**Kick-off: dual-arm mobile manipulator**

Plants with hot, dusty or dangerous work areas ask us for a machine that drives to the job and handles heavy parts with two arms, so that nobody has to stand there. We build each one to order for a single plant, about ten a year. Tools and duties will differ, and we must be able to make a spare part years later.

**Handling**
- Each arm carries 60 kg, tool included, and can set it at any angle.
- One hand takes 60 kg to 1.4 m ahead of the machine's front edge, at 0.9 m above the floor. Both hands together take 60 kg each to 1.0 m ahead.
- Tools fit a face to ISO 9409-1-80-6-M8.
- If power fails, no load may drop.

**Moving**
- It passes a doorway 1.3 m wide and 2.0 m high, and rides in a goods lift rated at 1,500 kg.
- Aisles are tight: it must move sideways and turn on the spot, on smooth concrete.
- It drives at 0.9 m/s, and climbs and holds on ramps of 1 in 10 with both hands loaded.
- Nobody will be there to set up supports before a lift.

**Supply and surroundings**
- It runs from its own 48 V supply for 2.5 hours of mixed work between charges.
- Air reaches 40 °C, with dust and hot splashes. Nothing that can burn through or snag may hang outside the arms.
- People may walk up from any side. The machine must notice them and stop in a controlled way, and it needs a stop button.

**Service**
- Plant fitters must be able to change batteries and reach valves and electronics with hand tools.

Please come back with a layout, the load cases behind it, and a plain verdict on each point above, including those that you cannot yet prove.

**Design reasoning**

**What 60 kg at full stretch asks of each joint**

I put each shoulder 475 mm ahead of the machine's middle and 910 mm above the floor. The upper arm is 810 long, the forearm 520, and the hand 394 from wrist to tool face. The elbow keeps a bend of at least 14°, so the tool face reaches 1,710 from the shoulder, or 1,600 ahead of the front edge.

The payload weighs 589 N, and I take its centre at the tool face. At the shoulder it gives 589 × 1.71 = 1,010 N·m, and the arm's own 104 kg or so adds about 890. At the elbow the sum is about 815 N·m, at the wrist under 300.

**Oil in the joints, not gears**

Power is no argument against geared motors: 1,900 N·m at 17°/s is only 0.56 kW. But a jammed tool or a knock would go straight into the gear teeth. With oil at 210 bar, relief valves at 230 bar (150 at pitch and yaw) cap that load, and a shut valve holds a cylinder, though a vane creeps. The price is a tank, a cooler and seals to look after.

**Cylinders where the load is, vanes where the travel is**

A vane actuator 184 across, as I use for the swing, is rated at 920 N·m, half of what the shoulder needs. So shoulder and elbow have cylinders, which lie inside the upper arm.

- Shoulder: a bore of 50 pushes with 1,963 mm² × 21 MPa = 41 kN, rated 35. Its lever is 173 mm with the arm level, but only 47 with it upright. The worst case is therefore an upright arm with the forearm level: 815 N·m / 0.047 m = 17 kN.
- Elbow: a bore of 40 pushes with 26 kN, rated 22.6. Nearly straight, its lever is 42 mm, and it needs 19.3 to 20.4 kN. This is the tightest joint: its rating leaves room for a payload centred about 0.15 m ahead of the tool face.

A cylinder on a crank would lose its lever over the wrist's 170°, so the other axes have single vanes.

- Pitch and yaw: 21 MPa × 60 × (48² − 28²)/2 = 958 N·m at 210 bar. Their reliefs are set to 150 bar to spare the shafts, which leaves 684 N·m, rated 580.
- Roll: rated 260 N·m, which holds 60 kg up to 0.44 m off its axis.
- Swing: its axis lies 175 behind the shoulder, so the arm's moment there is 1,900 + 1,610 × 0.175 = 2,180 N·m. On 1 in 10 it must hold a tenth of that, 218 of its 920.

**Shafts, caps and the moment at the deck**

The swing shaft stands still in its foot, and the arm turns round it. Its 65 journal, bored 36, carries 2,180 N·m on 24,400 mm³: 89 MPa. A square below takes only torque. Oil on one vane also bends each shaft, so journals run into their hubs with radii. At the wrist I estimate ±365 MPa there at 210 bar, against a fatigue limit of about 385. That margin is too thin, so the pitch and yaw reliefs open at 150 bar: 365 × 150/210 = 261 MPa. The estimate still needs a life test.

Oil lifts a swing end cap with 162 kN against 540 from twelve M10 screws. The roll's cap is the closest, with 103 kN against 180.

**An arm that hides its lines**

The upper arm is two 7075 plates 60 mm either side of the middle. They are 40 thick because each pivot stacks an encoder or an outer seal (8), a bearing (20), room for its cage (4) and an inner seal (8). Between the pivots, pockets leave 8 mm. The shoulders stand 600 apart, which leaves 236 between the pivot caps.

Hoses and bus coil under the deck, rise through a sleeve in the hollow swing shaft, and run between the plates, with a loop at shoulder and elbow that lies open for a short way. In the wrist the oil passes through drillings, and the hand's cable through a clock spring.

**Standing without outriggers**

Outriggers would need setting at every stop, and a longer base would suffer in the aisles. Instead, four steel plates, 178 kg, sit behind the tank. About the front wheels they hold back 178 × 9.81 × 0.85 = 1,480 N·m, while one hand's load at full reach tips with 589 × 1.8 = 1,060. A load moment limiter bars any move that brings the centre of mass within 125 mm of the wheels' line. To the side the plates help less than half as much, so loaded reach is shorter there.

**Wheels that turn to any heading**

Skid steering cannot go sideways, and wheels with rollers round the rim collect dust. Four driven wheels, each steered 90° both ways, do both moves. At 360°/s a 325 tyre runs at 1.02 m/s. Four drives rated at 105 N·m push with 2,580 N; 1 in 10 needs about 1,320 with both hands laden. The spring brakes hold 2,950 N.

**Power, heat and stopping**

Three 48 V batteries of 70 Ah hold 10 kWh. Three pumps give 16.5 L/min, with the accumulator enough for three or four axes at full speed, not twelve. Their full output is 5.8 kW and the cooler takes 4, so the controller slows the arms with oil over 70 °C and stops them over 80 °C.

Two laser scanners at opposite corners see all round, about 0.42 m above the floor. On a stop, motion ramps down, lock valves shut after 0.5 s, and brakes close after 1.2 s.

**Making ten a year**

Nothing justifies moulds or press tools. Chassis plates and panels are laser-cut and bent, beams and posts are sawn, and the chassis is welded. Most arm parts are milled from 7075, with most pockets and windows rounded to 11 or 12 for a 20 mm cutter. Shafts, pins and rods are turned 42CrMo4, and boxes, caps, bridges and forearm covers are printed aluminium, AlSi10Mg. In PA12 they would be about 7.4 kg lighter in all, but hot splashes would burn through them. Bearings, valves, encoders, pumps, drives, batteries and scanners are bought.

**Putting it together and getting back in**

The chassis is welded and coated, then takes wheels, batteries and power unit. Actuators and cylinders are built on the bench. The swing actuators are fixed to the deck from below before it goes onto the chassis. Each upper arm closes round its cylinders, with valves and board already on their web, and is pinned to its bracket; the forearm follows with its hand built on. Boxes, bridges and body panels come last. The printed boxes unscrew from outside while the boards stay plugged in. A battery slides out once its skirt is off (8 screws at the rear, 16 at a side), four M8 screws under the floor are out and its cable is off, onto a low lift table that we supply.

**Verdicts**

- 60 kg at 1.4 m ahead: met by the drives at 1.6 m; stability to be tested.
- Both hands at 1.0 m: not shown. It is estimated at 1.06 m, on masses still to be weighed; to be tested on a tilt rig. If it falls short, the steel plates must grow.
- No supports to set up: met, as it has none; its reach without them is judged in the two points above.
- Any tool angle: missed in the strict sense. Six axes set all three angles, but the roll covers 270° of a full turn.
- Tool face: met, with six M8 on a circle of 80, a recess of 50 H7 and a dowel hole of 8 H7. A central screw standing proud would keep out tools with a solid centring boss, so the flange is 39 thick and the screw's countersunk head lies 1 mm under the recess.
- No dropped load: missed for the vane joints. Lock valves and hose-burst valves are fitted, but vane joints will creep slowly; how fast is to be tested.
- Doorway: met, 1,156 wide with the arms ahead and 1,705 high with the upper arms at 52°.
- Lift: the pieces add up to about 1,235 kg. Under 1,500; to be weighed.
- Sideways, turning, 0.9 m/s: met.
- Ramp: drive and brakes met, but only with the arms drawn in.
- 2.5 hours: not shown. It takes an average of 4.0 kW at most, with the batteries run flat; what mixed work draws must be worked out. Pumps flat out at 7.2 kW would last 1.4 hours; to be tested.
- 40 °C and dust: cooling to be tested, once the cooler's output with oil at 70 °C in such air is worked out. Missed for dust, which can enter the body by the 31 mm slit that the scanners look through. The vents in the rear panel would let it in too, so a filter mat of knitted steel lies behind them; it stops coarse dust, but fine dust can still pass.
- Nothing outside the arms: missed for short stretches at shoulder, elbow and yoke, where hoses or cables lie open and need a guard against hot splashes. The boxes, caps and covers outside are of aluminium, but a blind rubber boot stands out from each upper box, where it can burn or snag.
- Noticing people: missed near the floor and round the arms. The view is all-round, but only in one plane: low objects and overhanging arms are not seen.
- Controlled stop: met for the wheels, which need 2,340 N to stop from 0.9 m/s in 1.2 s down 1 in 10, and peak at 5,660. Whether laden arms come to rest in their 0.5 s must be worked out.
- Stop button: met, on the rear panel.
- Service with hand tools: met for the arms' boards. Batteries are to be tried: each weighs 34 kg, which the lift table takes. Its cable joins it on top, 45 mm from the outer end, as only 42 mm is open above for a hand. But its inner screws lie 325 mm in from the edge, under a floor only 130 mm above the ground. Reach to the swing and pitch valves, and to the valves and electronics in the body, is to be tried too. Whatever a hand tool can't reach needs an opening or another fixing.
- Ten a year, with later spares: met for the pieces that we make, as none needs a mould.

One more point stays open: the wrist's dowels slide in one of their two pieces, so an overload can shift the yoke by about 0.1°. Unless the buyer can work with that, they must fit tightly in both.

**Next**

The first four points are not in the model below, and all five hold up its release.

1. Vane joints: add spring-applied brakes; their room and mass must be worked out.
2. People: add scanners near the floor, and extend the fields past the hands by the stopping distance plus what a person walks meanwhile and can reach ahead of the legs. The low scanners' place must be worked out, as the steered tyres leave only about 50 mm in the body's corners, and so must the range that the fields need.
3. Splashes: leave off the rubber boot on each upper box, as its hole is blind, and fit guards over the open hoses and cables. Their shape must be worked out, as the loops move with the joints, and their mass takes some of the elbow's margin. A leak could also catch fire, so choose a fire-resistant fluid that suits the NBR seals.
4. Dust: wall off the slit inside before the cooling test. The wall must clear the scanners' view and the units behind it, and it must be worked out whether the vents, with a mat fine enough for the plant's dust, then give the body enough air.
5. Ask the buyer whether 270° of roll will do, and whether a yoke that an overload can shift by about 0.1° will.

design.py (build123d, millimetres) builds the pieces and their assembly, and ends with product, the parts list, where each made piece names the folder of its shop programs. Part 1 of 5:

FILE: design.py
"""Dual-arm hydraulic mobile manipulator: two six-axis arms on a square platform with four steered wheels."""

import math
from collections import defaultdict
from functools import cache
from typing import NamedTuple

from build123d import *


X, Y, Z = Vector(1, 0, 0), Vector(0, 1, 0), Vector(0, 0, 1)
BOTH = (1, -1)
QUARTERS = (0, 90, 180, 270)

# ---------------------------------------------------------------- threads and fits
PITCH = {3: 0.5, 4: 0.7, 5: 0.8, 6: 1, 8: 1.25, 10: 1.5, 12: 1.75, 16: 1.5}  # ISO 261
CORE = {3: 2.5, 4: 3.3, 5: 4.2, 6: 5, 8: 6.8, 10: 8.5, 12: 10.2, 16: 14.5}
CLEAR = {3: 3.4, 4: 4.5, 5: 5.5, 6: 6.6, 8: 9, 10: 11, 12: 13.5}  # ISO 273
SINK = {4: 8, 5: 10, 6: 11, 8: 14, 10: 17.5, 12: 20}
FINE = 1.5  # pitch of glands, rod ends, studs, the main ports and ring nuts up to M50
RELIEF, RELIEF_UNDER = 3, 2.4  # thread relief: width, and what it takes off the diameter
LEAD_IN, SLIP, RUN = 0.5, 0.04, 0.1  # chamfer; play of a located and of a running fit
BOND, TIGHT, SQUARE_GRIP = 0.06, 0.02, 0.03  # play of a bonded ring; what a ground journal is over its bearing's bore, m5; what a square is over its hole
CUP_GRIP = 0.05  # what a seat is under its bearing's cup, bush, trunnion or swing shaft
DOWEL, SMALL_DOWEL, DOWEL_GRIP = (8, 18), (6, 14), 0.01  # ISO 8734, hardened; what m6 is over a reamed hole
DOWEL_FIT, DOWEL_POSITION = "H7", 0.025  # of a dowel hole: the band on its size, and the zone in which its axis lies
EDGE_BREAK = (0.3, 0.5)  # the cut edges of sheet and plate are brushed to this radius before bending and coating
BAR, PORT_RELIEF_BAR, WRIST_RELIEF_BAR = 210, 230, 150  # oil pressure; what a shut chamber or a blocked pump is relieved at; the same for pitch and yaw, to spare their shafts
MILL_CORNER = 11  # inside corners, for an end mill of 20
PORT, WIDE_PORT, PORT_PITCH, PORT_DEPTH = 8, 10, 1, 7  # hose nipples M8 x 1, and M10 x 1 where a whole arm is fed
PORT_RING, PORT_RING_DEPTH = (8, 1.5), 1.15  # the O-ring where oil crosses from piece to piece
GALLERY, CROSS_HOLE, PLUG_LENGTH = PORT - PORT_PITCH, 5.5, 8  # oil drillings, shut by taper plugs DIN 906 M8 x 1
MAIN_PORT, MAIN_PORT_DEPTH, MAIN_PLUG_LENGTH = 12, 13, 10  # M12 x 1.5 where the pumps' whole flow passes
VALVE_PORT, VALVE_RING = 4, (5, 1.5)  # a valve's ports, the holes under them, and their O-rings

# ---------------------------------------------------------------- platform
HALF, BEVEL, BEND, SKIN = 570, 65, 23, 2
INNER = HALF - SKIN
SKIRT_Z, BAND_Z, PANEL_Z = (127, 407), (438, 500), (500, 700)
DECK_TOP, DECK_T = 700, 15
DECK_UNDER = DECK_TOP - DECK_T
SEAM, SEAM_GAP = 469, 0.5  # where the side sheets meet the end sheets
NOTCH_Z, BAND_END = 385, 487
RIB_X, STRAP_X, STRAP_W = 183, 482, 30
RIB_SCREWS_Z, STRAP_SCREWS_Z, BAND_SCREW_Z, PANEL_SCREW_Z = (230, 392), (140, 230, 310, 392), 473, 680
SIDE_SCREWS_X = [176 * (k - 2.5) for k in range(6)]
END_SCREWS_X = [-455, -RIB_X, 0, RIB_X, 455]
LOW_PLATE, LOW_PLATE_Z = (368, 66, 8), 155
LOW_SCREWS = [(43.75 * k, LOW_PLATE_Z + 21 * s) for k in range(-4, 5) for s in BOTH]
SILL_SCREWS, JAMB_SCREWS = LOW_SCREWS[2:-2], LOW_SCREWS[:2] + LOW_SCREWS[-2:]
FRAME_T, CROSS, WELL_T = 8, 198, 4  # the chassis is a cross between four wheel wells
FRAME_IN = INNER - FRAME_T
FLOOR_Z, MIDDLE_Z = (130, 138), (393, 405)
BAY_DOOR, BAY_TOP = 330, 360  # a battery slides out here
GUIDE_WALL, GUIDE_PLAY, GUIDE_FLARE = 15, 0.4, (50, 6)  # the rails and back stop that bring a battery over its screws
WEIGHTS, WEIGHT_T, WEIGHT_X, WEIGHT_Y = 4, 40, (-556, -420, -353), (190, 425)  # counterweight: back, front, front of its wings; the wings' span
BEAM, BEAM_X, BEAM_Y, REAR_BEAM_Y = (60, 40, 3), (-495, 406), 340, 408  # they lie in the scanners' plane, and end inboard of both scanners' centres
POST_D = 40
POSTS = [(x, y * s) for x, y in ((-215, 470), (205, 470), (460, 200), (-410, 250), (130, 245)) for s in BOTH]
DECK_RAIL, HANGER = (960, 30), (30, 230)
SCANNERS, SCANNER_R, SCANNER_BACK, SCANNER_SCREWS = (-45, 135), 708, 660, [(y, 470) for y in (-20, 20)]
SCANNER_BRACKET = (70, 240, 50, 4)  # width, drop, foot, thickness
LONG_COVER, LONG_COVER_AT = (690, 240, 118), (-199, -120)
TALL_COVER, TALL_COVER_AT = (276, 350, 166), (-148, 310)
LID_T, LID_BACK, LID_LAP = 6, 24, 10  # on the tall cover: thickness, how far it is set back, and what it laps over the opening
LID_VENTS, LID_VENT_LENGTH, LID_ROW_PITCH, LID_CHAMFER = 13, 130, 140, 0.4  # slots in each of two rows; the chamfer on all its upper edges
CLEAT, CLEAT_SCREWS = (8, 120, 30), [(y, 18) for y in (-40, 40)]
PANEL_UNITS = {"Stop button": (-300, 635), "Key switch": (-220, 635), "Charging socket": (300, 635)}  # on the rear panel
VENT, VENT_PITCH = 8, 16  # too narrow for a finger
VENT_FILTER = (290, 126, 8)  # the mat behind the rear panel's vents: width, height, thickness

# ---------------------------------------------------------------- wheels
WHEELS = [(380 * sx, 375 * sy) for sx in BOTH for sy in BOTH]
TYRE_D, TYRE_W, TYRE_BORE, RIM_D, RIM_BORE, RIM_DISC = 325, 115, 248, 254, 236, (-44, -32)
RIM_BEAD = (2, 8, 12)  # height, and half its width at top and foot: it keeps the tyre from creeping off
AXLE_Z = TYRE_D / 2
LEG_T, LEG_W, LEG_Y, LEG_TOP, LEG_BEND = 15, 116, 70, 349, 34
STEER_D, STEER_FLANGE, STEER_CIRCLE = 160, 200, 180
HUB_CIRCLE, HUB_PLUGS, WHEEL_PILOT, STEER_PILOT = 90, (86, (128, 146)), 40, 24
STEER_SCREWS = [(32 * s, y, LEG_TOP) for s in BOTH for y in (-28, 12)]
WELL_HOLE, WELL_HOLE_AT = 30, (290, 360)  # for the wheel's two cables

# ---------------------------------------------------------------- bought units: place, and half the pitch of their screws
FOOT_T = 6
TANK, PUMP, FILTER, COOLER = (290, 320, 220), (110, 240), (60, 150), (190, 290, 110)
PUMP_RELIEF, PUMP_RELIEF_Z, CLOG_SWITCH, CLOG_SWITCH_Z = (24, 30), 85, (20, 25), 45  # the cartridge in each pump, and the switch on the filter's head
FILLER, FILLER_AT, FILLER_HOLE = 50, (-385, -62), 60  # the tank is filled under the long cover
OIL_SENSOR_AT, OIL_SENSOR_THREAD, OIL_PROBE = (TANK[0] / 2, -72, 130), (20, 14), (8, 30)  # in the tank's front wall, at the lowest oil level; diameter and length of each
UNITS = {
    "Oil tank": ([(-270, 0)], (110, 172)),
    "Pump module": ([(30, y) for y in (-145, 0, 145)], (50, 62)),
    "Pressure filter": ([(255, -175)], (40, 20)),
    "Computer": ([(-85, -450)], (60, 82)),
    "Safety controller": ([(85, -450)], (35, 62)),
    "Contactor box": ([(-85, 450)], (60, 82)),
    "Converter": ([(85, 450)], (35, 62)),
    "Buffer module": ([(255, 175)], (30, 42)),
    "Tilt sensor": ([(30, -249)], (25, 20)),
}
DECK_UNITS = {"Accumulator": ([(-215, -145)], (130, 60)), "Oil cooler": ([(-122, 310)], (60, 157))}
BATTERY, BATTERY_R, BATTERY_FEET, BATTERY_GRIP = (340, 320, 180), 375, (130, 120), (130, 30, 110)  # its handle: width, depth of the recess, height
BATTERY_PLUG = 500  # from the robot's middle: its cable joins it on top, near the outer end, where a hand gets to it
WHEEL_DRIVER = (300, 280, 110)
BAYS = (90, 180, 270)  # battery bays; the front bay takes the wheel driver
MANIFOLD, MANIFOLD_AT, MANIFOLD_FEET = (60, 200, 70), (247, 10), (20, 88)
MANIFOLD_P_Z, MANIFOLD_T_Z, MANIFOLD_OUTLETS, MANIFOLD_VALVES = 20, 46, (-66, -48, 48, 66), (-22, 22)
MANIFOLD_SENSOR = -40
CAVITY, CAVITY_STEP, CAVITY_LEAD_IN = 12, 38, (1.5, 30)  # a cartridge's reamed seal bore, its top, and its lead-in: length, degrees
NOSE_END, NOSE_RING, HEAD_RING = 26.5, (9.5, 1.5), (18, 2)  # how low the cartridge reaches; its O-rings
MIDDLE_HOLE, MIDDLE_HOLES, DECK_HOLE, DECK_HOLES = 60, [(-108, 240), (-108, -240)], 40, [(80, -145), (-257, 205)]

# ---------------------------------------------------------------- arm: axes and pose
ARMS = {"right": (300, -300), "left": (300, 300)}
SHOULDER, UPPER_ARM, FOREARM, YOKE = (175, 210), 810, 520, 152
UPPER_ARM_RISE, FOREARM_RISE, HAND_RISE = 52, -60, -5
YAW = {"right": -44, "left": 24}
SWING_RANGE, SHOULDER_RANGE, ELBOW_RANGE, PITCH_RANGE, YAW_RANGE, ROLL_RANGE = 135, (-52, 38), (-12, 98), (-90, 80), 90, 135
WRIST_OVERRUN = 0.4  # degrees from the end of a wrist joint's range to its stop, where the yoke is about to meet the actuator
SWING_MIDDLE = {"right": -30, "left": 30}  # each foot is turned outward by one screw

# ---------------------------------------------------------------- what the safety controller allows
STANDING_MARGIN, SLOW_MARGIN, HAND_SPEEDS = 125, 250, (0.5, 1.5)  # the centre of mass stays so far inside the wheels; m/s of wrists and hands, under and over the second margin
DRIVING_MARGIN, GRADIENT = 0.3, 8  # for driving: the margin as a part of that centre's height, and the steepest ramp, 1 in so many
OIL_WARM, OIL_HOT = 70, 80  # degrees C in the tank: over the first the arms and pumps are slowed, over the second they are stopped
WHEEL_BRAKE = 120  # N m at each wheel, from a spring brake of 3 on its motor

# ---------------------------------------------------------------- vane actuators: axis z, stop and mounting flat toward +x
RING_W, RING_LONG, SHIM, O_CORD, O_GROOVE = 8, 12, 3, 2, (2.7, 1.55)
LAND = 1.5  # of lapped metal between the bore and the O-ring's groove
VANE_SEAL_T, VANE_SEAL_W, VANE_SQUEEZE = 2.5, 4.5, 0.8  # rubber of 90 Shore: thickness, depth of its groove, and what it stands proud
STOP_GROOVE, VANE_GROOVE, VANE_GROOVE_CORNER = 4, 5, 2.2  # widths of the seal grooves; those in a vane's ends are cut from its tip, and keep the cutter's corners
SLIPPER, SLIPPER_SQUEEZE = 2, 0.6  # thickness of the PTFE that slides; what it squeezes the rubber behind it
SQUEEZE = 0.5  # of a bought seal
VANE_PLAY, END_PLAY, STOP_PLAY, JOURNAL_PLAY = 0.15, 0.2, 0.05, 0.25  # only the seals touch: gap behind a slipper; a hub between its caps; gap behind bare rubber; a journal in its cap
VANE_ROOT = 4  # radius between a vane and its hub
FACE_GROOVE = SLIPPER - END_PLAY / 2 + O_GROOVE[1]  # depth of the closed groove in a cap for the shoulder seal and the O-ring behind it
JOURNAL_SEAL, JOURNAL_SEAL_WALL = (5, 2.4), 2.8  # a rotary seal's closed groove: over the journal, width; metal between it and the bearing's room
FEED_LAND, FEED_GROOVE = 4.3, (3, 2)  # from the feed to its seals; floor and depth of the shaft's groove, whose flanks stand at 45 degrees
VALVE_P, VALVE_ROLL, VALVE_A = 5, 15, 25  # the valve's ports lie in a row, at these distances from its middle
VALVE, LOCK_T, SERVO_T, VALVE_SCREWS = (26, 64), 29, 18, [(8, 15), (-8, -15)]
VALVE_PIN, VALVE_PIN_HOLE, VALVE_PIN_AT = (2.5, 3), (3, 4), (-8, 15)  # so that a valve goes on one way only, with the pressure at its +y
LOCK_SHELF, LOCK_COIL, TORQUE_MOTOR = (22, 4), (20, 28), (14, 10)  # a lock valve overhangs its seat: how far, and how high above it
FEED_Z = 42.5  # oil passes between end cap and wrist shaft here
SHAFT_CIRCLE = 30  # four screws and four dowels in each end of a wrist shaft
CAP_CHANNEL, CAP_CHANNEL_AT = (9, 8), (46, -12)  # a cable's way across a wrist end cap: width and depth; where it begins
CAP_PAD_X = 30  # a tapped hole in each flank of a swing end cap


class Vane(NamedTuple):
    name: str
    outside: float
    flat: float
    cap: float
    bore: float
    hub: float
    length: float
    journal: float
    root: float  # radius between journal and hub, where the oil's side load bends the shaft
    bearing: tuple  # name, outside, width
    abutment: tuple  # what its cage needs: the largest shoulder on the cone, the least bore of the cup's shoulder, and the free depth behind the cup
    ring: float  # outside of the encoder's rotor and of the spacer
    tie: tuple  # thread, circle, grip, length
    ties: tuple  # their number, and the angle of the first
    pins: tuple  # the dowels between barrel and cap: size, angles on each side
    vane: float  # its width
    stop: tuple  # width at the bore, dowel, x and y of the dowels, their length in the cap
    travel: tuple  # degrees from the middle, clockwise and anticlockwise, at which the vane meets its stop
    square: tuple = ()  # across flats, corner radius
    mount: tuple = ()  # thread, y, z
    wing: float = 0  # centre of the arc by which the stop's wings fall away from the bore, to leave the ports open

    @property
    def half(self):
        return self.length / 2

    @property
    def o_ring(self):
        return round(self.bore + 2 * LAND + 1)

    @property
    def end(self):
        return self.half + self.cap

    @property
    def seat(self):
        return self.end - RING_W - self.bearing[2]

    @property
    def shoulder(self):
        return self.end - RING_W + RING_LONG

    @property
    def ground(self):
        return self.journal + TIGHT

    @property
    def face_o_ring(self):
        return round(self.hub - 2 * O_GROOVE[0])

    @property
    def seal_z(self):
        return self.seat - self.abutment[2] - JOURNAL_SEAL_WALL - JOURNAL_SEAL[1]

    @property
    def inner_half(self):
        return (self.length - END_PLAY) / 2

    @property
    def vane_tip(self):
        return math.sqrt(self.bore ** 2 - VANE_GROOVE ** 2) / 2


SWING = Vane("Swing", 184, 86, 49, 110, 78, 68, 65, 3, ("32013 X", 100, 23), (72, 90, 4), 80, tie=(10, 132, 38, 55), ties=(12, 15), pins=(DOWEL, (90,)),
             vane=22, stop=(30, DOWEL, 45, 12, 7.5), travel=(SWING_RANGE + 1, SWING_RANGE + 1), square=(50, 8.5), mount=(10, 63, (50, 70)), wing=25)
WRIST = Vane("Wrist", 132, 58, 54, 96, 56, 60, 45, 3, ("32009 X", 75, 20), (52, 67, 4), 58, tie=(8, 115, 45, 60), ties=(10, 33), pins=(DOWEL, (82, 147)),
             vane=22, stop=(30, DOWEL, 32, 17, 7.5), travel=(YAW_RANGE + WRIST_OVERRUN,) * 2, mount=(8, 50, (48, 66)), wing=14)
ROLL = Vane("Roll", 115, 57.5, 36, 76, 44, 30, 30, 2, ("32006 X", 55, 17), (35, 48, 3), 40, tie=(8, 97, 27, 40), ties=(6, 30), pins=(SMALL_DOWEL, (120,)),
            vane=20, stop=(23, SMALL_DOWEL, 30.5, 6.5, 6), travel=(ROLL_RANGE + 2, ROLL_RANGE + 2), square=(22, 4.5))
PITCH_TRAVEL = (PITCH_RANGE[1] + 2, WRIST_OVERRUN - PITCH_RANGE[0])  # the pitch actuator is the yaw's, with a stop of its own
NUTS = {"KMK5": (25, 38, 9), "KMK8": (40, 58, 11), "KMK9": (45, 65, 11), "KMK12": (60, 80, 13)}  # self-locking ring nuts: thread, outside, width

# ---------------------------------------------------------------- swing and shoulder, from the deck
ARM_PLATE, ARM_HOLE = (275, 6), 80
FOOT_D, FOOT_TOP, FOOT_BOSS, FOOT_CIRCLE, FOOT_SCREWS = 228, 30, 100, 196, 12
SWING_Z, SWING_BORE = 127, 36
SWING_SEAT, SWING_SQUARE, SQUARE_BEVEL = 50, 24, 3  # the journal runs on into the foot and takes the arm's moment; the square below it takes the torque
SLEEVE, SLEEVE_BELL, SLEEVE_GAP, SLEEVE_TAIL = (35, 30), 6, 1.5, 5  # it turns with the lines inside the shaft: outside, bore; radius of its mouth; over and under the shaft's ends
SLEEVE_LEG, BUNDLE_GROMMET = (12, 3, 54), 12  # width, thickness, and the radius at which it comes down; length of the grommet in its tail
TOP_CAP, TOP_CAP_CIRCLE, TOP_CAP_TURN = (150, 51), 134, 60
GROMMET, GROMMET_AT = (58, 25, 10, 3), (70.5, 35.5)  # width, height, length, wall; where the lines leave the top cap
SWING_PLATE_X, SWING_PLATE_H, FLANGE_X, FLANGE_SUNK, SWING_LEAD_X = 100, 166, 114, 6.5, 108
LUG_HALF, LUG_R, SLOT_HALF = 46, 50, 20.2
FLANGE_HALF = 73  # narrower, so that an end mill reaches the bracket's flanks
NOSE, NOSE_R, BRACKET_UNDER, BRACKET_KNEE = (268, 64), 32, (215, 44), 142
BRACKET_RIB_Z, RIB_FILLET, BRACKET_WINDOW, BRACKET_WINDOW_Z, BRACKET_SLOT_X = (101, 109), 5.5, (68, 72), 138, (186, 230)
BRACKET_BAR_X, BRACKET_BAR_Z = 200, (BRACKET_KNEE, 150)  # the bar across the window's front

# ---------------------------------------------------------------- upper arm: x toward the elbow, z toward its back
PLATE_IN, PLATE_OUT, PLATE_R, POCKET_DEPTH = 60, 100, 56, 32
ARM_BACK, ARM_BELLY = [(145, 87), (237, 163), (593, 226)], [(579, 0), (387, -64)]
POCKETS = [[(150, -38), (335, -42), (380, 20), (380, 165), (282, 147), (272, 100), (150, 55)],
           [(480, -10), (575, 22), (650, 12), (685, 70), (685, 125), (600, 155), (480, 180)]]
COVER = [(92, 77), *ARM_BACK, (747, 115), (737, 67), (708, -6), (685, -25), *ARM_BELLY, (115, -58), (92, -33)]
COVER_T, COVER_BEVEL, COVER_SLOPE, COVER_CORNER, COVER_POCKET = 12, 9, 30, 18, 6
COVER_SCREWS = [(129, 37, -40), (131, -16, 40), (256, 121, -60), (585, 178, 80), (709, 89, 10), (679, 21, -65)]  # x, z, angle of the recess
RECESS = (30, 13, 6)
RELIEF_AT, RELIEF_TURN, RELIEF_FROM = (435, 76), 15, (84, 54)
RELIEF_SHAPE, RELIEF_DEPTH, RELIEF_LAND, RELIEF_CORNER = (64, 132, 36), 2.5, 8, 4  # short side, long side, run
RELIEF_SCREW = 82  # from the middle of the cross to the screw in each side hollow
COVER_SCREWS += [(RELIEF_AT[0] + RELIEF_SCREW * math.cos(math.radians(a)), RELIEF_AT[1] + RELIEF_SCREW * math.sin(math.radians(a)), a) for a in (RELIEF_TURN + 90, RELIEF_TURN - 90)]
WEB_T, VALVE_WEB_T = 16, 20
BELLY_WEB, NECK_WEB, BACK_WEB, VALVE_WEB = 108, 96, 330, 180
WEB_SCREWS = {"Belly web": (-10, 24), "Neck web": (-30, 30), "Back web": (-145, 0, 145), "Valve web": (-66, 0, 66)}
WEB_DOWELS = {"Neck web": 0, "Back web": 120}
ARM_VALVES, ARM_FEEDS = (-34, 26), {1: 64, -1: 50}  # along the valve web; pressure and return are staggered for a spanner
AXLE_BORE, AXLE_FLAT = 20, 2
PIVOT_CAP, PIVOT_NECK, PIVOT_TURN = (116, 20, 82, 8), (100, 25), -10  # across flats, corner, height, bevel
PIVOT_EARS, ENCODER_HOLE, EAR_T = [(67, -28), (67, 28)], (44, -60), 12  # radius, angle
LEAD_HOLES = (9, 11)  # an encoder's plug passes the first, a lock valve's the second
UPPER_BOX, FORE_BOX, FORE_BOX_X = (186, 150, 136, 16, 4), (192, 120, 76, 18, 10), 289  # length, width, height, corner, bevel
UPPER_POSTS, FORE_POSTS, POST_FOOT, WALL = (85, 48), (82, 46), 8, 3
BOX_SEAM, BOX_SEAM_Y, BOX_NOTCH, FORE_CABLE_X = (1, 0.6), -56, 10, 72  # width, depth
BOOT, BOOT_BOSS = (7, 11, 48), (12, 10, 7)  # stem, collar, length; its boss: outside, height, depth of the hole
BOARD, BOARD_HOLES, BOARD_HIGH, BOARD_LOW = (112, 84, 1.6), (52, 38), 65, 15
BUS_SOCKETS, AXIS_ROWS, SOCKET_H = [(-43, -21 * s) for s in BOTH], (22, 0, -22), 4  # plugged from above; a row of sockets for each of three axes
AXIS_SOCKETS = {"lock": (49, 4), "servo": (49, -6.5), "encoder": (40, 0)}

# ---------------------------------------------------------------- cylinders: z from the base's pin toward the rod
PIN_D, PIN_HEAD, LONG_PIN_HALF = 25, (46, 3, 32, 7), 86
TRUNNION, PIN_WASHER = (46, 36, 24), (40, 4)
PIN_PLAY = 0.3  # what a pin is longer than its fork is wide
EYE_D, EYE_W, EYE_FLAT, EYE_NECK_D, EYE_NECK, EYE_THREAD, EYE_SHANK = 46, 40, 19, 24, 38, 16, 16
EYE_TAPPED = EYE_SHANK + 2.5  # depth of the thread that takes a stud or a rod's end
EYE_BUSH = (28, 30)  # ISO 3547 25 x 28 x 30
ROD_NECK, ROD_NECK_R = EYE_THREAD - RELIEF_UNDER, 1  # the relief behind a rod's thread, and the radius in its corners
BASE_HEAD, GLAND_HEAD, CAP_SPIGOT, PISTON_W, PISTON_HOME = 18, 24, 16, 20, 78
SPANNER_HOLE = (5, 6)  # for the pins of a face spanner, in piston, gland and base
RAM_DRILLING, BORE_LEAD_IN = 4, (1.8, 2.5)  # from port to chamber; what the bore widens, and over what length, for the piston's seal: 20 degrees
SHOULDER_ANCHOR, ELBOW_ANCHOR, CRANK, CRANK_R = (430, 80), (385, -36), (93, -21), 30


class Ram(NamedTuple):
    name: str
    outside: float
    bore: float
    rod: float
    flats: float  # for a spanner on the rod
    front: float  # the gland's face
    shut: float  # from pin to pin, with the piston on the base
    stroke: float  # until the piston meets the gland, a degree or two past the joint's range
    tilt: float  # how far it swings on its anchor, at most
    male_end: bool = False  # the rod screws straight into its eye, without a stud

    @property
    def thread(self):
        return self.bore + 4

    @property
    def boss(self):
        return self.rod + 5

    @property
    def tube(self):
        return EYE_NECK + BASE_HEAD, self.front - GLAND_HEAD

    @property
    def rod_length(self):
        return self.shut - EYE_NECK - PISTON_HOME


SHOULDER_RAM = Ram("Shoulder", 62, 50, 28, 24, 354, 404, 198, 10)
ELBOW_RAM = Ram("Elbow", 52, 40, 22, 19, 300, 356, 156, 6, male_end=True)

# ---------------------------------------------------------------- forearm: x toward the wrist, z toward its box
FORE_IN, FORE_OUT, FORE_HALF, FORE_X = 55, 75, 66, (140, 440)
FLARE_X, FLARE_Z, KNUCKLE_STEP, TONGUE, TONGUE_HALF = 70, 40, 125, 207, 30
TONGUE_SCREWS = [(x, 15 * s) for x in (154, 193) for s in BOTH]
END_BOSS, END_SCREWS = (414, 36), [(427, 22 * s) for s in BOTH]
TONGUE_DOWELS, END_DOWEL = [(173.5, 20 * s) for s in BOTH], (END_SCREWS[0][0], 8)
FORE_WEB_X, FORE_WEB_SCREWS, FORE_WINDOW = 200, (245, 310, 385), (150, 70, 310)
FORE_COVER, FORE_COVER_HALF = [(134, 13), (226, 13), (270, 35), (400, 35), (440, 9)], 70  # x, height
FORE_COVER_SCREWS = [(x, 42 * s, a * s) for x, a in ((155, -45), (205, 45)) for s in BOTH]
FORE_RELIEF_X, FORE_DEEP_SCREWS = 333, [(333, 45 * s) for s in BOTH]
PITCH_FEED, HOSE_LANE = 45, 35  # from the middle to the wrist's hoses: at their ports, and under the elbow

# ---------------------------------------------------------------- wrist and hand
CHEEK_T, CHEEK_R, CROSS_X, YAW_ARM_R, SQUARE_LENGTH = 24, 56, (67, 85), 50, 20
YOKE_IN = WRIST.shoulder
YOKE_OUT, YOKE_OIL, CROSS_MIDDLE = YOKE_IN + CHEEK_T, YOKE_IN + 17.5, sum(CROSS_X) / 2
CHEEK_SCREWS, CHEEK_DOWELS, YAW_ARM_SCREWS, YAW_ARM_DOWELS, KNOCK_OUT = (-44, -18, 18, 44), (-31, 31), (-40, -18, 18, 40), (-29, 29), 4
CLOCK_SPRING, CLOCK_OUTLET, CHANNEL = (61, 102, 10), 45, 8  # its recess in a cheek: bore, outside, depth; angle of its outlet; width of the hand's cable's way
YAW_CABLE_R, YAW_CABLE_FROM = 29, 70  # that way curves round the yaw shaft's screws, from this angle to the front
WRIST_CAP, WRIST_CAP_CIRCLE, WRIST_CAP_NUB, CHEEK_CAP_TURN, YAW_CAP_TURN = (100, 36), 90, (8, 6, 120), 60, 270  # the nub: outside, height, angle
HAND_PLATE, HAND_MANIFOLD_X, HAND_VALVE_X, HAND_RISER_X, ROLL_PLATE_X, ROLL_BOSS = (124, 152), 88, 75, 73, 114, 19
ROLL_X, ROLL_PORT_X, ROLL_DOWELS, ROLL_SEAMS = ROLL_PLATE_X + ROLL_BOSS + ROLL.half, 31.5, [(38 * s, 57 * s) for s in BOTH], (26, 2.5, 0.5)
ROLL_BACK = ROLL_X - HAND_MANIFOLD_X
ROLL_PLATE_HOLES = [(57 * sy, 33 * sz) for sy in BOTH for sz in BOTH] + [(0, -67)]  # tapped, in its front, for a tool's lines
FLANGE_D, FLANGE_CIRCLE, FLANGE_RECESS, FLANGE_DOWEL = 100, 80, (50, 6), (8, 10)  # ISO 9409-1-80-6-M8: rim h8, six M8, recess H7, one dowel hole H7
FLANGE_T, FLANGE_INNER, FLANGE_FLUTES = 39, 40, 12
TOOL_SCREW_SUNK = FLANGE_RECESS[1] + 1  # the central screw's head lies under the recess, clear of a tool's centring boss
BRIDGE_HALF, BRIDGE_TOP, BRIDGE_NOSE, BRIDGE_BEVEL, BRIDGE_SCREWS = 43, 150, 27, 14, [(101, 38 * s) for s in BOTH]
BRIDGE_FOOT, BRIDGE_PANEL = (56, 22), (44, 22, 7, 120)  # its feet flare to, and from this height; the shallow panel in its front: width, height, corner, z
BRIDGE_STEP, BRIDGE_ARCH, BRIDGE_SLOT = (-12, 5), (34, 54, 126), (44, 4, 143)  # its nose is lower: from x, by; the arch in its sides: from, to, top; the slot in its brow: width, height, z


# ================================================================ features
DOWN, UP = (Align.CENTER, Align.CENTER, Align.MAX), (Align.CENTER, Align.CENTER, Align.MIN)


def polar(radius, angle):
    return radius * math.cos(math.radians(angle)), radius * math.sin(math.radians(angle))


def circle(d, count, z=0, start=0):
    """Points on a pitch circle about z."""
    return [(*polar(d / 2, start + 360 * k / count), z) for k in range(count)]


def corners(x, y, z=0, about=(0, 0)):
    return [(about[0] + x * sx, about[1] + y * sy, z) for sx in BOTH for sy in BOTH]


def on(points, way):
    """Places at the points, their z along way."""
    return [Plane(tuple(Vector(p)), z_dir=way).location for p in points]


def block(x, y, z, mode=Mode.ADD):
    with Locations((sum(x) / 2, sum(y) / 2, sum(z) / 2)):
        Box(abs(x[1] - x[0]), abs(y[1] - y[0]), abs(z[1] - z[0]), mode=mode)


def boss(points, way, d, height):
    with Locations(*on(points, way)):
        Cylinder(d / 2, height, align=UP)


def drill(points, way, d, depth):
    """Holes into a face that looks along way."""
    with Locations(*on(points, way)):
        Cylinder(d / 2, depth, align=DOWN, mode=Mode.SUBTRACT)


def tap(points, way, d, depth, pitch=None):
    """Blind tapped holes, drilled three pitches deeper than the thread."""
    drill(points, way, d - pitch if pitch else CORE[d], depth + 3 * (pitch or PITCH[d]))
    drill(points, way, d, depth)


def counterbore(points, way, d, thickness, sunk):
    drill(points, way, CLEAR[d], thickness)
    drill(points, way, SINK[d], sunk)


def seat(points, way, d, depth):
    """A fitted bore with its lead-in."""
    drill(points, way, d, depth)
    with Locations(*on(points, way)):
        Cone(d / 2 - LEAD_IN, d / 2 + LEAD_IN, 2 * LEAD_IN, align=DOWN, mode=Mode.SUBTRACT)


def dowel_hole(points, way, d=DOWEL[0], depth=DOWEL[1] / 2, slip=False):
    """Reamed a little deeper than the dowel goes in, and drilled deeper still. slip: the dowel is pressed into the other piece, and slides in this one."""
    drill(points, way, d - 0.4, depth + 2.5)
    seat(points, way, d + SLIP * slip, depth + 0.5)


def gallery(points, way, depth, d=PORT):
    """An oil drilling whose mouth is tapped for a plug."""
    drill(points, way, d - PORT_PITCH, depth)
    drill(points, way, d, PLUG_LENGTH + 2)


def port(points, way):
    tap(points, way, PORT, PORT_DEPTH, PORT_PITCH)


def ring_seat(points, way, ring=PORT_RING):
    drill(points, way, ring[0] + 2 * ring[1], PORT_RING_DEPTH)


def stepped(start, *steps):
    """Corners (diameter, z) of a stepped round: each step is (diameter, the z that it runs to)."""
    starts = [start, *(z for _, z in steps)]
    return [p for (d, z), z0 in zip(steps, starts) for p in ((d, z0), (d, z))]


def turned(outside, inside=None, edge=LEAD_IN, sharp=0):
    """The half section between two stepped rounds, its outer corners chamfered but for those of the diameter sharp."""
    inside = inside or [(0, outside[0][1]), (0, outside[-1][1])]
    ring = [Vector(d / 2, z) for d, z in outside + inside[::-1]]
    points = []
    for a, b, c in zip(ring[-1:] + ring, ring, ring[1:] + ring[:1]):
        before, after = b - a, c - b
        square = abs(before.normalized().dot(after.normalized())) < 1e-6
        if edge and b.X not in (0, sharp / 2) and square and before.cross(after).Z > 0 and min(before.length, after.length) > 2 * edge + 0.1:
            points += [b - before.normalized() * edge, b + after.normalized() * edge]
        else:
            points.append(b)
    with BuildSketch(Plane.XZ) as section:
        Polygon(*[(p.X, p.Y) for p in points], align=None)
    return section.sketch


def outline(plane, points, radius=0):
    """A polygon on a plane, its corners rounded."""
    with BuildSketch(plane) as sketch:
        Polygon(*points, align=None)
        if radius:
            fillet(sketch.vertices(), radius)
    return sketch.sketch


def octagon(length, width, corner):
    x, y = length / 2, width / 2
    return [(x, corner - y), (x, y - corner), (x - corner, y), (corner - x, y), (-x, y - corner), (-x, corner - y), (corner - x, -y), (x - corner, -y)]


def tangent(point, centre, radius, side):
    """Where the line from a point touches a circle; side 1 is anticlockwise from the point."""
    dx, dy = point[0] - centre[0], point[1] - centre[1]
    x, y = polar(radius, math.degrees(math.atan2(dy, dx) + side * math.acos(radius / math.hypot(dx, dy))))
    return centre[0] + x, centre[1] + y


def folded(plane, points, thickness, radius):
    """The section of a sheet whose outer face runs anticlockwise through the points."""
    path = [Vector(p) for p in points]
    inward = [Z.cross(b - a).normalized() for a, b in zip(path, path[1:])]
    inner = [p + (m + n) * (thickness / (1 + m.dot(n))) for p, m, n in zip(path, inward[:1] + inward, inward + inward[-1:])]
    with BuildSketch(plane) as sketch:
        with BuildLine():
            FilletPolyline(*path, radius=radius + thickness)
            FilletPolyline(*inner, radius=radius)
            Line(path[0], inner[0])
            Line(path[-1], inner[-1])
        make_face()
    return sketch.sketch


def tube(outside, inside, width, start=0):
    with BuildPart() as ring:
        revolve(turned(stepped(start, (outside, start + width)), stepped(start, (inside, start + width)), 0), Axis.Z)
    return ring.part


def side_plane(y):
    """The x-z plane on the right, y from the middle; it looks outward."""
    return Plane.XZ.offset(y)


# ================================================================ platform; a piece of one face is drawn on the face at -y
def unit_screws(units, z):
    return [p for spots, pitch in units.values() for spot in spots for p in corners(*pitch, z, spot)]


def bay_screws(angle, z):
    return [(Rot(0, 0, angle) * Pos(*p)).position for p in corners(*BATTERY_FEET, z, (BATTERY_R, 0))]


def face_points(points, y=HALF):
    return [(x, -y, z) for x, z in points]


RIB_SCREWS = [(RIB_X * s, z) for s in BOTH for z in RIB_SCREWS_Z]
BAND_SCREWS = [(RIB_X * s, BAND_SCREW_Z) for s in BOTH]
WRAP = [(-HALF, -SEAM), (-HALF, BEVEL - HALF), (BEVEL - HALF, -HALF), (HALF - BEVEL, -HALF), (HALF, BEVEL - HALF), (HALF, -SEAM)]


def plan(half):
    """The body's outline, half from the middle."""
    return octagon(2 * half, 2 * half, BEVEL - (HALF - half) * (2 - math.sqrt(2)))


def make_floor():
    with BuildPart() as floor:
        with BuildSketch(Plane.XY.offset(FLOOR_Z[0])):
            Rectangle(2 * FRAME_IN, 2 * CROSS)
            Rectangle(2 * CROSS, 2 * FRAME_IN)
        extrude(amount=FLOOR_Z[1] - FLOOR_Z[0])
        drill([p for angle in QUARTERS for p in bay_screws(angle, FLOOR_Z[1])], Z, CLEAR[8], FRAME_T)
    return floor.part


def make_battery_guide():
    """A U on the floor of a bay: its flared rails take the battery in, and its back stops it over the screw holes."""
    back, mouth, half = BATTERY_R - BATTERY[0] / 2, BATTERY_R + BATTERY[0] / 2, BATTERY[1] / 2 + GUIDE_PLAY
    side = [(back - GUIDE_WALL, half + GUIDE_WALL), (mouth, half + GUIDE_WALL), (mouth, half + GUIDE_FLARE[1]), (mouth - GUIDE_FLARE[0], half), (back, half)]
    with BuildPart() as guide:
        extrude(outline(Plane.XY.offset(FLOOR_Z[1]), [(x, -y) for x, y in side] + side[::-1], 3), FRAME_T, dir=Z)
    return guide.part


def make_counterweight():
    """One of the plates that are stacked on the beams behind the tank, over the two rear posts."""
    (back, front, wing), (inner, outer) = WEIGHT_X, WEIGHT_Y
    side = [(back, outer), (wing, outer), (wing, inner), (front, inner)]
    with BuildPart() as weight:
        extrude(outline(Plane.XY, [(x, -y) for x, y in side] + side[::-1], 10), WEIGHT_T, dir=Z)
        drill([(x, y, WEIGHT_T) for x, y in POSTS if x < wing], Z, 1.5 * WEIGHT_T, WEIGHT_T)
    return weight.part


def make_middle_plate():
    top, thickness = MIDDLE_Z[1], MIDDLE_Z[1] - MIDDLE_Z[0]
    with BuildPart() as plate:
        extrude(outline(Plane.XY.offset(MIDDLE_Z[0]), plan(FRAME_IN)), thickness)
        drill(circle(2 * SCANNER_R, 4, top, 45), Z, 96, thickness)
        drill([(x, y, top) for x, y in WHEELS], Z, STEER_D + 2, thickness)
        drill([(x + p[0], y + p[1], top) for x, y in WHEELS for p in circle(STEER_CIRCLE, 4, start=45)], Z, 10, thickness)
        drill([(x, y, top) for x, y in MIDDLE_HOLES], Z, MIDDLE_HOLE, thickness)
        drill(unit_screws(UNITS, top) + corners(*MANIFOLD_FEET, top, MANIFOLD_AT), Z, 6, thickness)
    return plate.part


def make_wheel_well():
    with BuildPart() as well:
        inside = CROSS - WELL_T
        extrude(folded(Plane.XY.offset(FLOOR_Z[1]), [(inside, FRAME_IN), (inside, inside), (FRAME_IN, inside)], WELL_T, WELL_T), MIDDLE_Z[0] - FLOOR_Z[1], dir=Z)
        drill([(WELL_HOLE_AT[0], CROSS, WELL_HOLE_AT[1])], Y, WELL_HOLE, WELL_T)
        drill([(CROSS, *WELL_HOLE_AT)], X, WELL_HOLE, WELL_T)
    return well.part


def make_end_frame():
    with BuildPart() as frame:
        with BuildSketch(side_plane(FRAME_IN)):
            with Locations((0, (SKIRT_Z[0] + MIDDLE_Z[1]) / 2)):
                Rectangle(2 * CROSS, MIDDLE_Z[1] - SKIRT_Z[0])
            RectangleRounded(BAY_DOOR, 2 * BAY_TOP, 5, mode=Mode.SUBTRACT)
        extrude(amount=FRAME_T)
        drill(face_points(RIB_SCREWS, INNER), -Y, 4, FRAME_T)
        drill(face_points(JAMB_SCREWS, INNER), -Y, 5, FRAME_T)
    return frame.part


def make_sill():
    """It shuts a bay behind the low plate, and comes off with the skirt."""
    with BuildPart() as sill:
        block((1 - BAY_DOOR / 2, BAY_DOOR / 2 - 1), (-INNER, -FRAME_IN), (SKIRT_Z[0], LOW_PLATE_Z + LOW_PLATE[1] / 2))
        drill(face_points(SILL_SCREWS, INNER), -Y, 5, FRAME_T)
    return sill.part


def make_strap():
    with BuildPart() as strap:
        block((-STRAP_W / 2, STRAP_W / 2), (-INNER, -FRAME_IN), (SKIRT_Z[0], MIDDLE_Z[1]))
        drill(face_points([(0, z) for z in STRAP_SCREWS_Z], INNER), -Y, 4, FRAME_T)
    return strap.part


def beam(length):
    width, height, wall = BEAM
    with BuildPart() as bar:
        with BuildSketch(Plane.YZ):
            RectangleRounded(width, height, 2 * wall)
            RectangleRounded(width - 2 * wall, height - 2 * wall, wall, mode=Mode.SUBTRACT)
        extrude(amount=length / 2, both=True)
        drill([(0, 0, height / 2)], Z, CLEAR[6], wall)  # vent for welding
    return bar.part


def make_long_beam():
    return beam(BEAM_X[1] - BEAM_X[0] - BEAM[0])


def make_rear_beam():
    return beam(2 * REAR_BEAM_Y)


def make_cross_beam():
    return beam(2 * (BEAM_Y - BEAM[0]))


def make_post():
    with BuildPart() as post:
        Cylinder(POST_D / 2, DECK_UNDER - MIDDLE_Z[1], align=DOWN)
        tap([(0, 0, 0)], Z, 10, 20)
    return post.part


def make_deck():
    with BuildPart() as deck:
        extrude(outline(Plane.XY.offset(DECK_UNDER), plan(INNER - 0.3), BEND), DECK_T)
        drill([(x, y, DECK_TOP) for x, y in ARMS.values()], Z, ARM_HOLE, DECK_T)
        drill([(x + p[0], y + p[1], DECK_TOP) for x, y in ARMS.values() for p in circle(FOOT_CIRCLE, FOOT_SCREWS)], Z, CLEAR[10], DECK_T)
        drill([(x, y, DECK_TOP) for x, y in DECK_HOLES], Z, DECK_HOLE, DECK_T)
        drill([(*FILLER_AT, DECK_TOP)], Z, FILLER_HOLE, DECK_T)
        drill(unit_screws(DECK_UNITS, DECK_TOP), Z, 6, DECK_T)
        with Locations(*[(x, y, DECK_TOP) for x, y in POSTS]):
            CounterSinkHole(CLEAR[10] / 2, 11.2, DECK_T, 90)  # ISO 10642 M10
    return deck.part


def make_deck_rail():
    with BuildPart() as rail:
        with BuildSketch(side_plane(FRAME_IN)):
            with Locations((0, DECK_UNDER)):
                Rectangle(*DECK_RAIL, align=(Align.CENTER, Align.MAX))
            with Locations(*[(RIB_X * s, DECK_UNDER) for s in BOTH]):
                Rectangle(*HANGER, align=(Align.CENTER, Align.MAX))
        extrude(amount=FRAME_T)
        drill(face_points([(x, PANEL_SCREW_Z) for x in SIDE_SCREWS_X + END_SCREWS_X] + BAND_SCREWS, INNER), -Y, 4, FRAME_T)
    return rail.part


def make_cleat():
    with BuildPart() as cleat:
        block((-CLEAT[0], 0), (-CLEAT[1] / 2, CLEAT[1] / 2), (0, CLEAT[2]))
        drill([(0, y, z) for y, z in CLEAT_SCREWS], X, 4, CLEAT[0])
    return cleat.part


def make_scanner_bracket():
    width, drop, foot, t = SCANNER_BRACKET
    with BuildPart() as bracket:
        extrude(folded(Plane.XZ, [(SCANNER_BACK, DECK_UNDER - drop), (SCANNER_BACK, DECK_UNDER), (SCANNER_BACK - foot, DECK_UNDER)], t, t), width / 2, both=True)
        drill([(SCANNER_BACK, y, z) for y, z in SCANNER_SCREWS], X, CLEAR[5], t)
    return bracket.part


def make_side_skirt():
    centre = (HALF - BEVEL - (BEND + SKIN) * math.tan(math.radians(22.5)), BEND + SKIN - HALF)  # of the first bend
    with BuildPart() as skirt:
        extrude(folded(Plane.XY.offset(SKIRT_Z[0]), WRAP, SKIN, BEND), SKIRT_Z[1] - SKIRT_Z[0], dir=Z)
        for s in BOTH:  # a notch at each corner, for a scanner
            sections = []
            for z, angle in ((NOTCH_Z, -45), (SKIRT_Z[1], -90)):
                x, y = polar(3 * BEND, angle)
                edge = [centre, (centre[0] + x, centre[1] + y), (HALF + BEVEL, -HALF - BEVEL), (-centre[1] - y, -centre[0] - x), (-centre[1], -centre[0])]
                sections.append(outline(Plane.XY.offset(z), [(px * s, py) for px, py in edge[::s]]))
            loft(sections, ruled=True, mode=Mode.SUBTRACT)
            drill([(HALF * s, -STRAP_X, z) for z in STRAP_SCREWS_Z], X * s, CLEAR[4], SKIN)
        drill(face_points(RIB_SCREWS), -Y, CLEAR[4], SKIN)
        drill(face_points(LOW_SCREWS), -Y, CLEAR[5], SKIN)
    return skirt.part


def make_end_skirt():
    with BuildPart() as skirt:
        block((SEAM_GAP - SEAM, SEAM - SEAM_GAP), (-HALF, -INNER), SKIRT_Z)
        drill(face_points(RIB_SCREWS), -Y, CLEAR[4], SKIN)
        drill(face_points(LOW_SCREWS), -Y, CLEAR[5], SKIN)
    return skirt.part

def make_low_plate():
    length, height, t = LOW_PLATE
    with BuildPart() as plate:
        with BuildSketch(side_plane(HALF)):
            with Locations((0, LOW_PLATE_Z)):
                RectangleRounded(length, height, 2)
        extrude(amount=t)
        with Locations(*on(face_points(LOW_SCREWS, HALF + t), -Y)):
            CounterSinkHole(CLEAR[5] / 2, 5.6, t, 90)  # ISO 10642 M5
    return plate.part


def make_side_panel():
    with BuildPart() as panel:
        extrude(folded(Plane.XY.offset(PANEL_Z[0]), WRAP, SKIN, BEND), PANEL_Z[1] - PANEL_Z[0], dir=Z)
        drill(face_points([(x, PANEL_SCREW_Z) for x in SIDE_SCREWS_X]), -Y, CLEAR[4], SKIN)
    return panel.part


@cache
def make_front_panel():
    with BuildPart() as panel:
        block((SEAM_GAP - SEAM, SEAM - SEAM_GAP), (-HALF, -INNER), PANEL_Z)
        drill(face_points([(x, PANEL_SCREW_Z) for x in END_SCREWS_X]), -Y, CLEAR[4], SKIN)
    return panel.part


def make_rear_panel():
    with BuildPart() as panel:
        add(make_front_panel())
        drill(face_points(PANEL_UNITS.values()), -Y, 22.5, SKIN)  # IEC 60947-5-1, 22 mm
        with BuildSketch(side_plane(INNER)):
            with Locations((0, sum(PANEL_Z) / 2 - 10)), GridLocations(1.5 * VENT_PITCH, 0, 12, 1):
                SlotOverall(110, VENT, rotation=90)
        extrude(amount=SKIN, mode=Mode.SUBTRACT)
    return panel.part


def make_vent_filter():
    """It is bonded to the rear panel, and comes off with it to be washed."""
    width, height, t = VENT_FILTER
    with BuildPart() as mat:
        block((-width / 2, width / 2), (-INNER, t - INNER), [sum(PANEL_Z) / 2 - 10 + s * height / 2 for s in BOTH])
    return mat.part


def make_band():
    path = [(-BAND_END, -HALF), *WRAP[3:5], (HALF, BAND_END)]
    with BuildPart() as band:
        extrude(folded(Plane.XY.offset(BAND_Z[0]), path, SKIN, BEND), BAND_Z[1] - BAND_Z[0], dir=Z)
        drill(face_points(BAND_SCREWS), -Y, CLEAR[4], SKIN)
        drill([(HALF, y, z) for y, z in BAND_SCREWS], X, CLEAR[4], SKIN)
    return band.part


def deck_cover(length, width, height, vents=0):
    """A tray with four flanges, open side down; the corners are relieved."""
    clear = 2 * SKIN + 1
    with BuildPart() as cover:
        extrude(folded(Plane.YZ, [(width / 2, 0), (width / 2, height), (-width / 2, height), (-width / 2, 0)], SKIN, SKIN), length / 2 - clear, both=True)
        extrude(folded(Plane.XZ, [(length / 2, 0), (length / 2, height), (-length / 2, height), (-length / 2, 0)], SKIN, SKIN), width / 2 - clear, both=True)
        for s in BOTH:
            drill([(s * length / 2, y, z) for y, z in CLEAT_SCREWS], X * s, CLEAR[4], SKIN)
        if vents:  # the cooler's air comes in through the outer side and goes out through the lid
            with BuildSketch(side_plane(-width / 2)):
                with Locations((0, height / 2)), GridLocations(VENT_PITCH, 0, vents, 1):
                    SlotOverall(130, VENT, rotation=90)
            extrude(amount=SKIN, mode=Mode.SUBTRACT)
            with BuildSketch(Plane.XY.offset(height - SKIN)):
                RectangleRounded(length - 2 * (LID_BACK + LID_LAP), width - 2 * (LID_BACK + LID_LAP), 5)
            extrude(amount=SKIN, mode=Mode.SUBTRACT)
    return cover.part


def make_long_cover():
    return deck_cover(*LONG_COVER)


def make_tall_cover():
    return deck_cover(*TALL_COVER, vents=15)


def make_cover_lid():
    length, width, _ = TALL_COVER
    with BuildPart() as lid:
        with BuildSketch():
            RectangleRounded(length - 2 * LID_BACK, width - 2 * LID_BACK, 5)
            with GridLocations(VENT_PITCH, LID_ROW_PITCH, LID_VENTS, 2):
                SlotOverall(LID_VENT_LENGTH, VENT, rotation=90, mode=Mode.SUBTRACT)
        extrude(amount=LID_T)
        chamfer(lid.faces().sort_by(Axis.Z)[-1].edges(), LID_CHAMFER)
    return lid.part


def make_wheel_leg():
    outside = LEG_Y + LEG_T
    with BuildPart() as leg:
        extrude(folded(Plane.YZ, [(outside, AXLE_Z), (outside, LEG_TOP), (0, LEG_TOP)], LEG_T, LEG_BEND), LEG_W / 2, both=True)
        boss([(0, LEG_Y, AXLE_Z)], Y, LEG_W, LEG_T)
        with BuildSketch(Plane.XY.offset(LEG_TOP)):
            Circle(LEG_W / 2)
            Rectangle(LEG_W, LEG_W, align=(Align.CENTER, Align.MAX), mode=Mode.INTERSECT)
        extrude(amount=-LEG_T)
        drill([(x, outside, AXLE_Z + z) for x, z, _ in circle(HUB_CIRCLE, 6)], Y, CLEAR[8], LEG_T)
        drill([(0, outside, AXLE_Z)], Y, WHEEL_PILOT + 0.5, LEG_T)
        drill(STEER_SCREWS, Z, CLEAR[8], LEG_T)
        drill([(0, 0, LEG_TOP)], Z, STEER_PILOT + 0.5, LEG_T)
    return leg.part


def beaded(d):
    """Corners (diameter, z) of the rim's outside, or of the tyre's bore."""
    height, top, foot = RIM_BEAD
    return [(d, -TYRE_W / 2), (d, -foot), (d + 2 * height, -top), (d + 2 * height, top), (d, foot), (d, TYRE_W / 2)]


def make_rim():
    with BuildPart() as rim:
        revolve(turned(beaded(RIM_D),
                       stepped(-TYRE_W / 2, (RIM_BORE, RIM_DISC[0]), (WHEEL_PILOT, RIM_DISC[1]), (RIM_BORE, TYRE_W / 2)), 1), Axis.Z)
        drill(circle(HUB_CIRCLE, 6, RIM_DISC[0]), -Z, CLEAR[8], RIM_DISC[1] - RIM_DISC[0])
    return rim.part


MANIFOLD_PORTS = {d: [(MANIFOLD[0] / 2, y * s, z) for s in BOTH for z in (MANIFOLD_P_Z, MANIFOLD_T_Z)] for d, y in zip((WIDE_PORT, PORT), MANIFOLD_OUTLETS[2:])}  # to the arms, and to their swing valves
MANIFOLD_PLUGS = {s: [(0, s * MANIFOLD[1] / 2, z) for z in (MANIFOLD_P_Z, MANIFOLD_T_Z)] for s in BOTH}
MANIFOLD_INLETS = [(-MANIFOLD[0] / 2, MANIFOLD_OUTLETS[k], z) for k, z in ((0, MANIFOLD_P_Z), (2, MANIFOLD_P_Z), (3, MANIFOLD_T_Z))]  # filter, accumulator, cooler
MANIFOLD_GAUGE = (-MANIFOLD[0] / 2, MANIFOLD_SENSOR, MANIFOLD_P_Z)


def make_main_manifold():
    (width, length, height), (taper, angle) = MANIFOLD, CAVITY_LEAD_IN
    with BuildPart() as manifold:
        Box(width, length, height, align=UP)
        drill(MANIFOLD_PLUGS[1], Y, MAIN_PORT - FINE, length)  # pressure below, return above
        for s in BOTH:
            drill(MANIFOLD_PLUGS[s], Y * s, MAIN_PORT, MAIN_PORT_DEPTH)
        for d, ports in MANIFOLD_PORTS.items():
            drill(ports, X, d - PORT_PITCH, width / 2 - 1)
            drill(ports, X, d, PORT_DEPTH)
        drill(MANIFOLD_INLETS + [MANIFOLD_GAUGE], -X, 8.5, width / 2 - 1)
        tap(MANIFOLD_INLETS + [MANIFOLD_GAUGE], -X, MAIN_PORT, MAIN_PORT_DEPTH, FINE)
        valves = [(0, y, height) for y in MANIFOLD_VALVES]
        drill(valves, Z, CORE[16], height - CAVITY_STEP)  # through the return gallery
        drill(valves, Z, CAVITY - 0.4, height - MANIFOLD_P_Z + 1)
        drill(valves, Z, CAVITY, height - NOSE_END + 0.5)  # where the nose seals
        with Locations(*[(x, y, CAVITY_STEP) for x, y, _ in valves]):
            Cone(CAVITY / 2, CAVITY / 2 + taper * math.tan(math.radians(angle)), taper, align=DOWN, mode=Mode.SUBTRACT)
        drill(valves, Z, 16, 15)
        counterbore(corners(*MANIFOLD_FEET, height), Z, 6, height, 20)
    return manifold.part


# ================================================================ vane actuators
def tie_points(v, z):
    count, first = v.ties
    return [(*polar(v.tie[1] / 2, first + (360 - 2 * first) * k / (count - 1)), z) for k in range(count)]


def pin_points(v, z):
    return [(*polar(v.tie[1] / 2, angle * s), z) for angle in v.pins[1] for s in BOTH]


def stop_points(v, z):
    return [(v.stop[2], v.stop[3] * s, z) for s in BOTH]


def mount_points(v, x, sides=BOTH):
    return [(x, v.mount[1] * sy, z * sz) for sy in BOTH for sz in sides for z in v.mount[2]]


def oil_points(v):
    """Where oil crosses the mounting flat: to the two chambers and, at the wrist, to and from the shaft."""
    return [(v.flat, VALVE_A * s, 0) for s in BOTH] + [(v.flat, VALVE_P * s, FEED_Z * s) for s in BOTH if v is WRIST]


def journal_seals(v):
    """Where the grooves of a cap's rotary seals begin; at the wrist one lies on each side of the oil feed."""
    return [FEED_Z + FEED_LAND, FEED_Z - FEED_LAND - JOURNAL_SEAL[1]] if v is WRIST else [v.seal_z]


def barrel(v):
    """The bore is honed and the ends are lapped. Its edges stay sharp, so that chamber and cap meet without a gap; the seals go in through a tapered sleeve."""
    (dowel_d, dowel_length), groove = v.pins[0], v.bore / 2 + LAND
    with BuildPart() as part:
        revolve(turned(stepped(-v.half, (v.outside, v.half)), stepped(-v.half, (v.bore, v.half)), 0.3, sharp=v.bore), Axis.Z)
        if v.mount:
            block((v.flat, v.outside), (-v.outside, v.outside), (-v.end, v.end), Mode.SUBTRACT)
            drill(oil_points(v)[:2], X, CROSS_HOLE, v.flat - math.sqrt((v.bore / 2) ** 2 - (VALVE_A + 4) ** 2))
        for s in BOTH:
            with BuildSketch(Plane.XY.offset(v.half * s)):
                Circle(groove + O_GROOVE[0])
                Circle(groove, mode=Mode.SUBTRACT)
            extrude(amount=-s * O_GROOVE[1], mode=Mode.SUBTRACT)
            dowel_hole(pin_points(v, v.half * s), Z * s, dowel_d, dowel_length / 2)
            if v is not ROLL:
                tap(tie_points(v, v.half * s), Z * s, v.tie[0], v.tie[3] - v.tie[2] + 2.5)
        if v is ROLL:  # so short that it is tapped right through
            drill(tie_points(v, v.half), Z, v.tie[0], v.length)
    return part.part


def rims(part, d, z=None):
    """A piece's round edges of one diameter; with z, only those so far from its middle plane."""
    return [e for e in part.edges().filter_by(GeomType.CIRCLE) if math.isclose(e.radius, d / 2) and (z is None or math.isclose(abs(e.arc_center.Z), z))]


def journal_bore(v, end):
    """The room for a journal in its cap. Its mouth is rounded like the journal's root, so that the play is kept all round."""
    d = v.journal + JOURNAL_PLAY
    with BuildPart() as room:
        revolve(turned(stepped(0, (v.hub, v.half), (d, end)), edge=0), Axis.Z)
        fillet(rims(room, d, v.half), v.root)
    return room.part


def cap_features(v, end):
    """What every end cap has; its outer face is at z = end. Its lapped inner face shuts the chambers metal to metal on the barrel's land, with a film of flange sealant.
    Dowels centre it, and keep its mounting flat flush with the barrel's."""
    dowel_d, dowel_length = v.pins[0]
    add(journal_bore(v, end), mode=Mode.SUBTRACT)
    seat([(0, 0, end)], Z, v.bearing[1] - CUP_GRIP, end - v.seat)
    drill([(0, 0, v.seat)], Z, *v.abutment[1:])
    drill([(0, 0, z) for z in journal_seals(v)], -Z, v.journal + JOURNAL_SEAL[0], JOURNAL_SEAL[1])
    add(tube(v.hub, v.hub - 2 * O_GROOVE[0], FACE_GROOVE, v.half), mode=Mode.SUBTRACT)
    dowel_hole(stop_points(v, v.half), -Z, v.stop[1][0], v.stop[4], slip=True)
    dowel_hole(pin_points(v, v.half), -Z, dowel_d, dowel_length / 2, slip=True)
    counterbore(tie_points(v, end), Z, v.tie[0], end - v.half, end - v.half - v.tie[2])


def end_cap(v):
    with BuildPart() as cap:
        with BuildSketch(Plane.XY.offset(v.half)):
            Circle(v.outside / 2)
            Rectangle(v.outside, v.outside, align=(Align.MIN, Align.CENTER))
            with Locations((v.flat, 0)):
                Rectangle(v.outside, 2 * v.outside, align=(Align.MIN, Align.CENTER), mode=Mode.SUBTRACT)
        extrude(amount=v.cap)
        cap_features(v, v.end)
        tap(mount_points(v, v.flat, [1]), X, v.mount[0], 2 * v.mount[0] + 3)
    return cap.part


def stop(v, travel):
    """It parts the chambers, and its flanks end the joint's travel. It stands between the end caps on four dowels, so that no screw passes through the barrel."""
    width, (dowel_d, dowel_length), _, _, in_cap = v.stop
    outside, half, across = v.bore / 2 - STOP_PLAY, v.half - STOP_PLAY, (-STOP_GROOVE / 2, STOP_GROOVE / 2)
    with BuildPart() as part:
        with BuildSketch() as section:
            Circle(outside)
            Circle(v.hub / 2 + VANE_PLAY, mode=Mode.SUBTRACT)
            if v.wing:
                with Locations((v.wing, 0)):
                    Circle(math.hypot(math.sqrt(outside ** 2 - width ** 2 / 4) - v.wing, width / 2), mode=Mode.INTERSECT)
            else:
                Rectangle(v.bore, width, align=(Align.MIN, Align.CENTER), mode=Mode.INTERSECT)
            for s, angle in zip(BOTH, travel):  # the vane at each end of its travel, and all that it has swept
                with Locations(Rot(0, 0, s * (180 - angle)) * Pos(0, -s * v.vane / 2)):
                    Rectangle(v.bore, v.bore, align=(Align.MIN, Align.MIN if s > 0 else Align.MAX), mode=Mode.SUBTRACT)
            fillet(section.vertices().sort_by_distance((0, 0, 0))[:2], VANE_ROOT + LEAD_IN)  # clear of the vane's root
        extrude(amount=half, both=True)
        for span in ((0, v.hub / 2 + VANE_SEAL_W), (v.bore / 2 - VANE_SEAL_W, v.bore)):  # the seal's groove runs right round
            block(span, across, (-v.length, v.length), Mode.SUBTRACT)
        for s in BOTH:
            block((0, v.bore), across, (s * (v.half - VANE_SEAL_W), s * v.length), Mode.SUBTRACT)
            dowel_hole(stop_points(v, half * s), Z * s, dowel_d, dowel_length - in_cap)
    return part.part
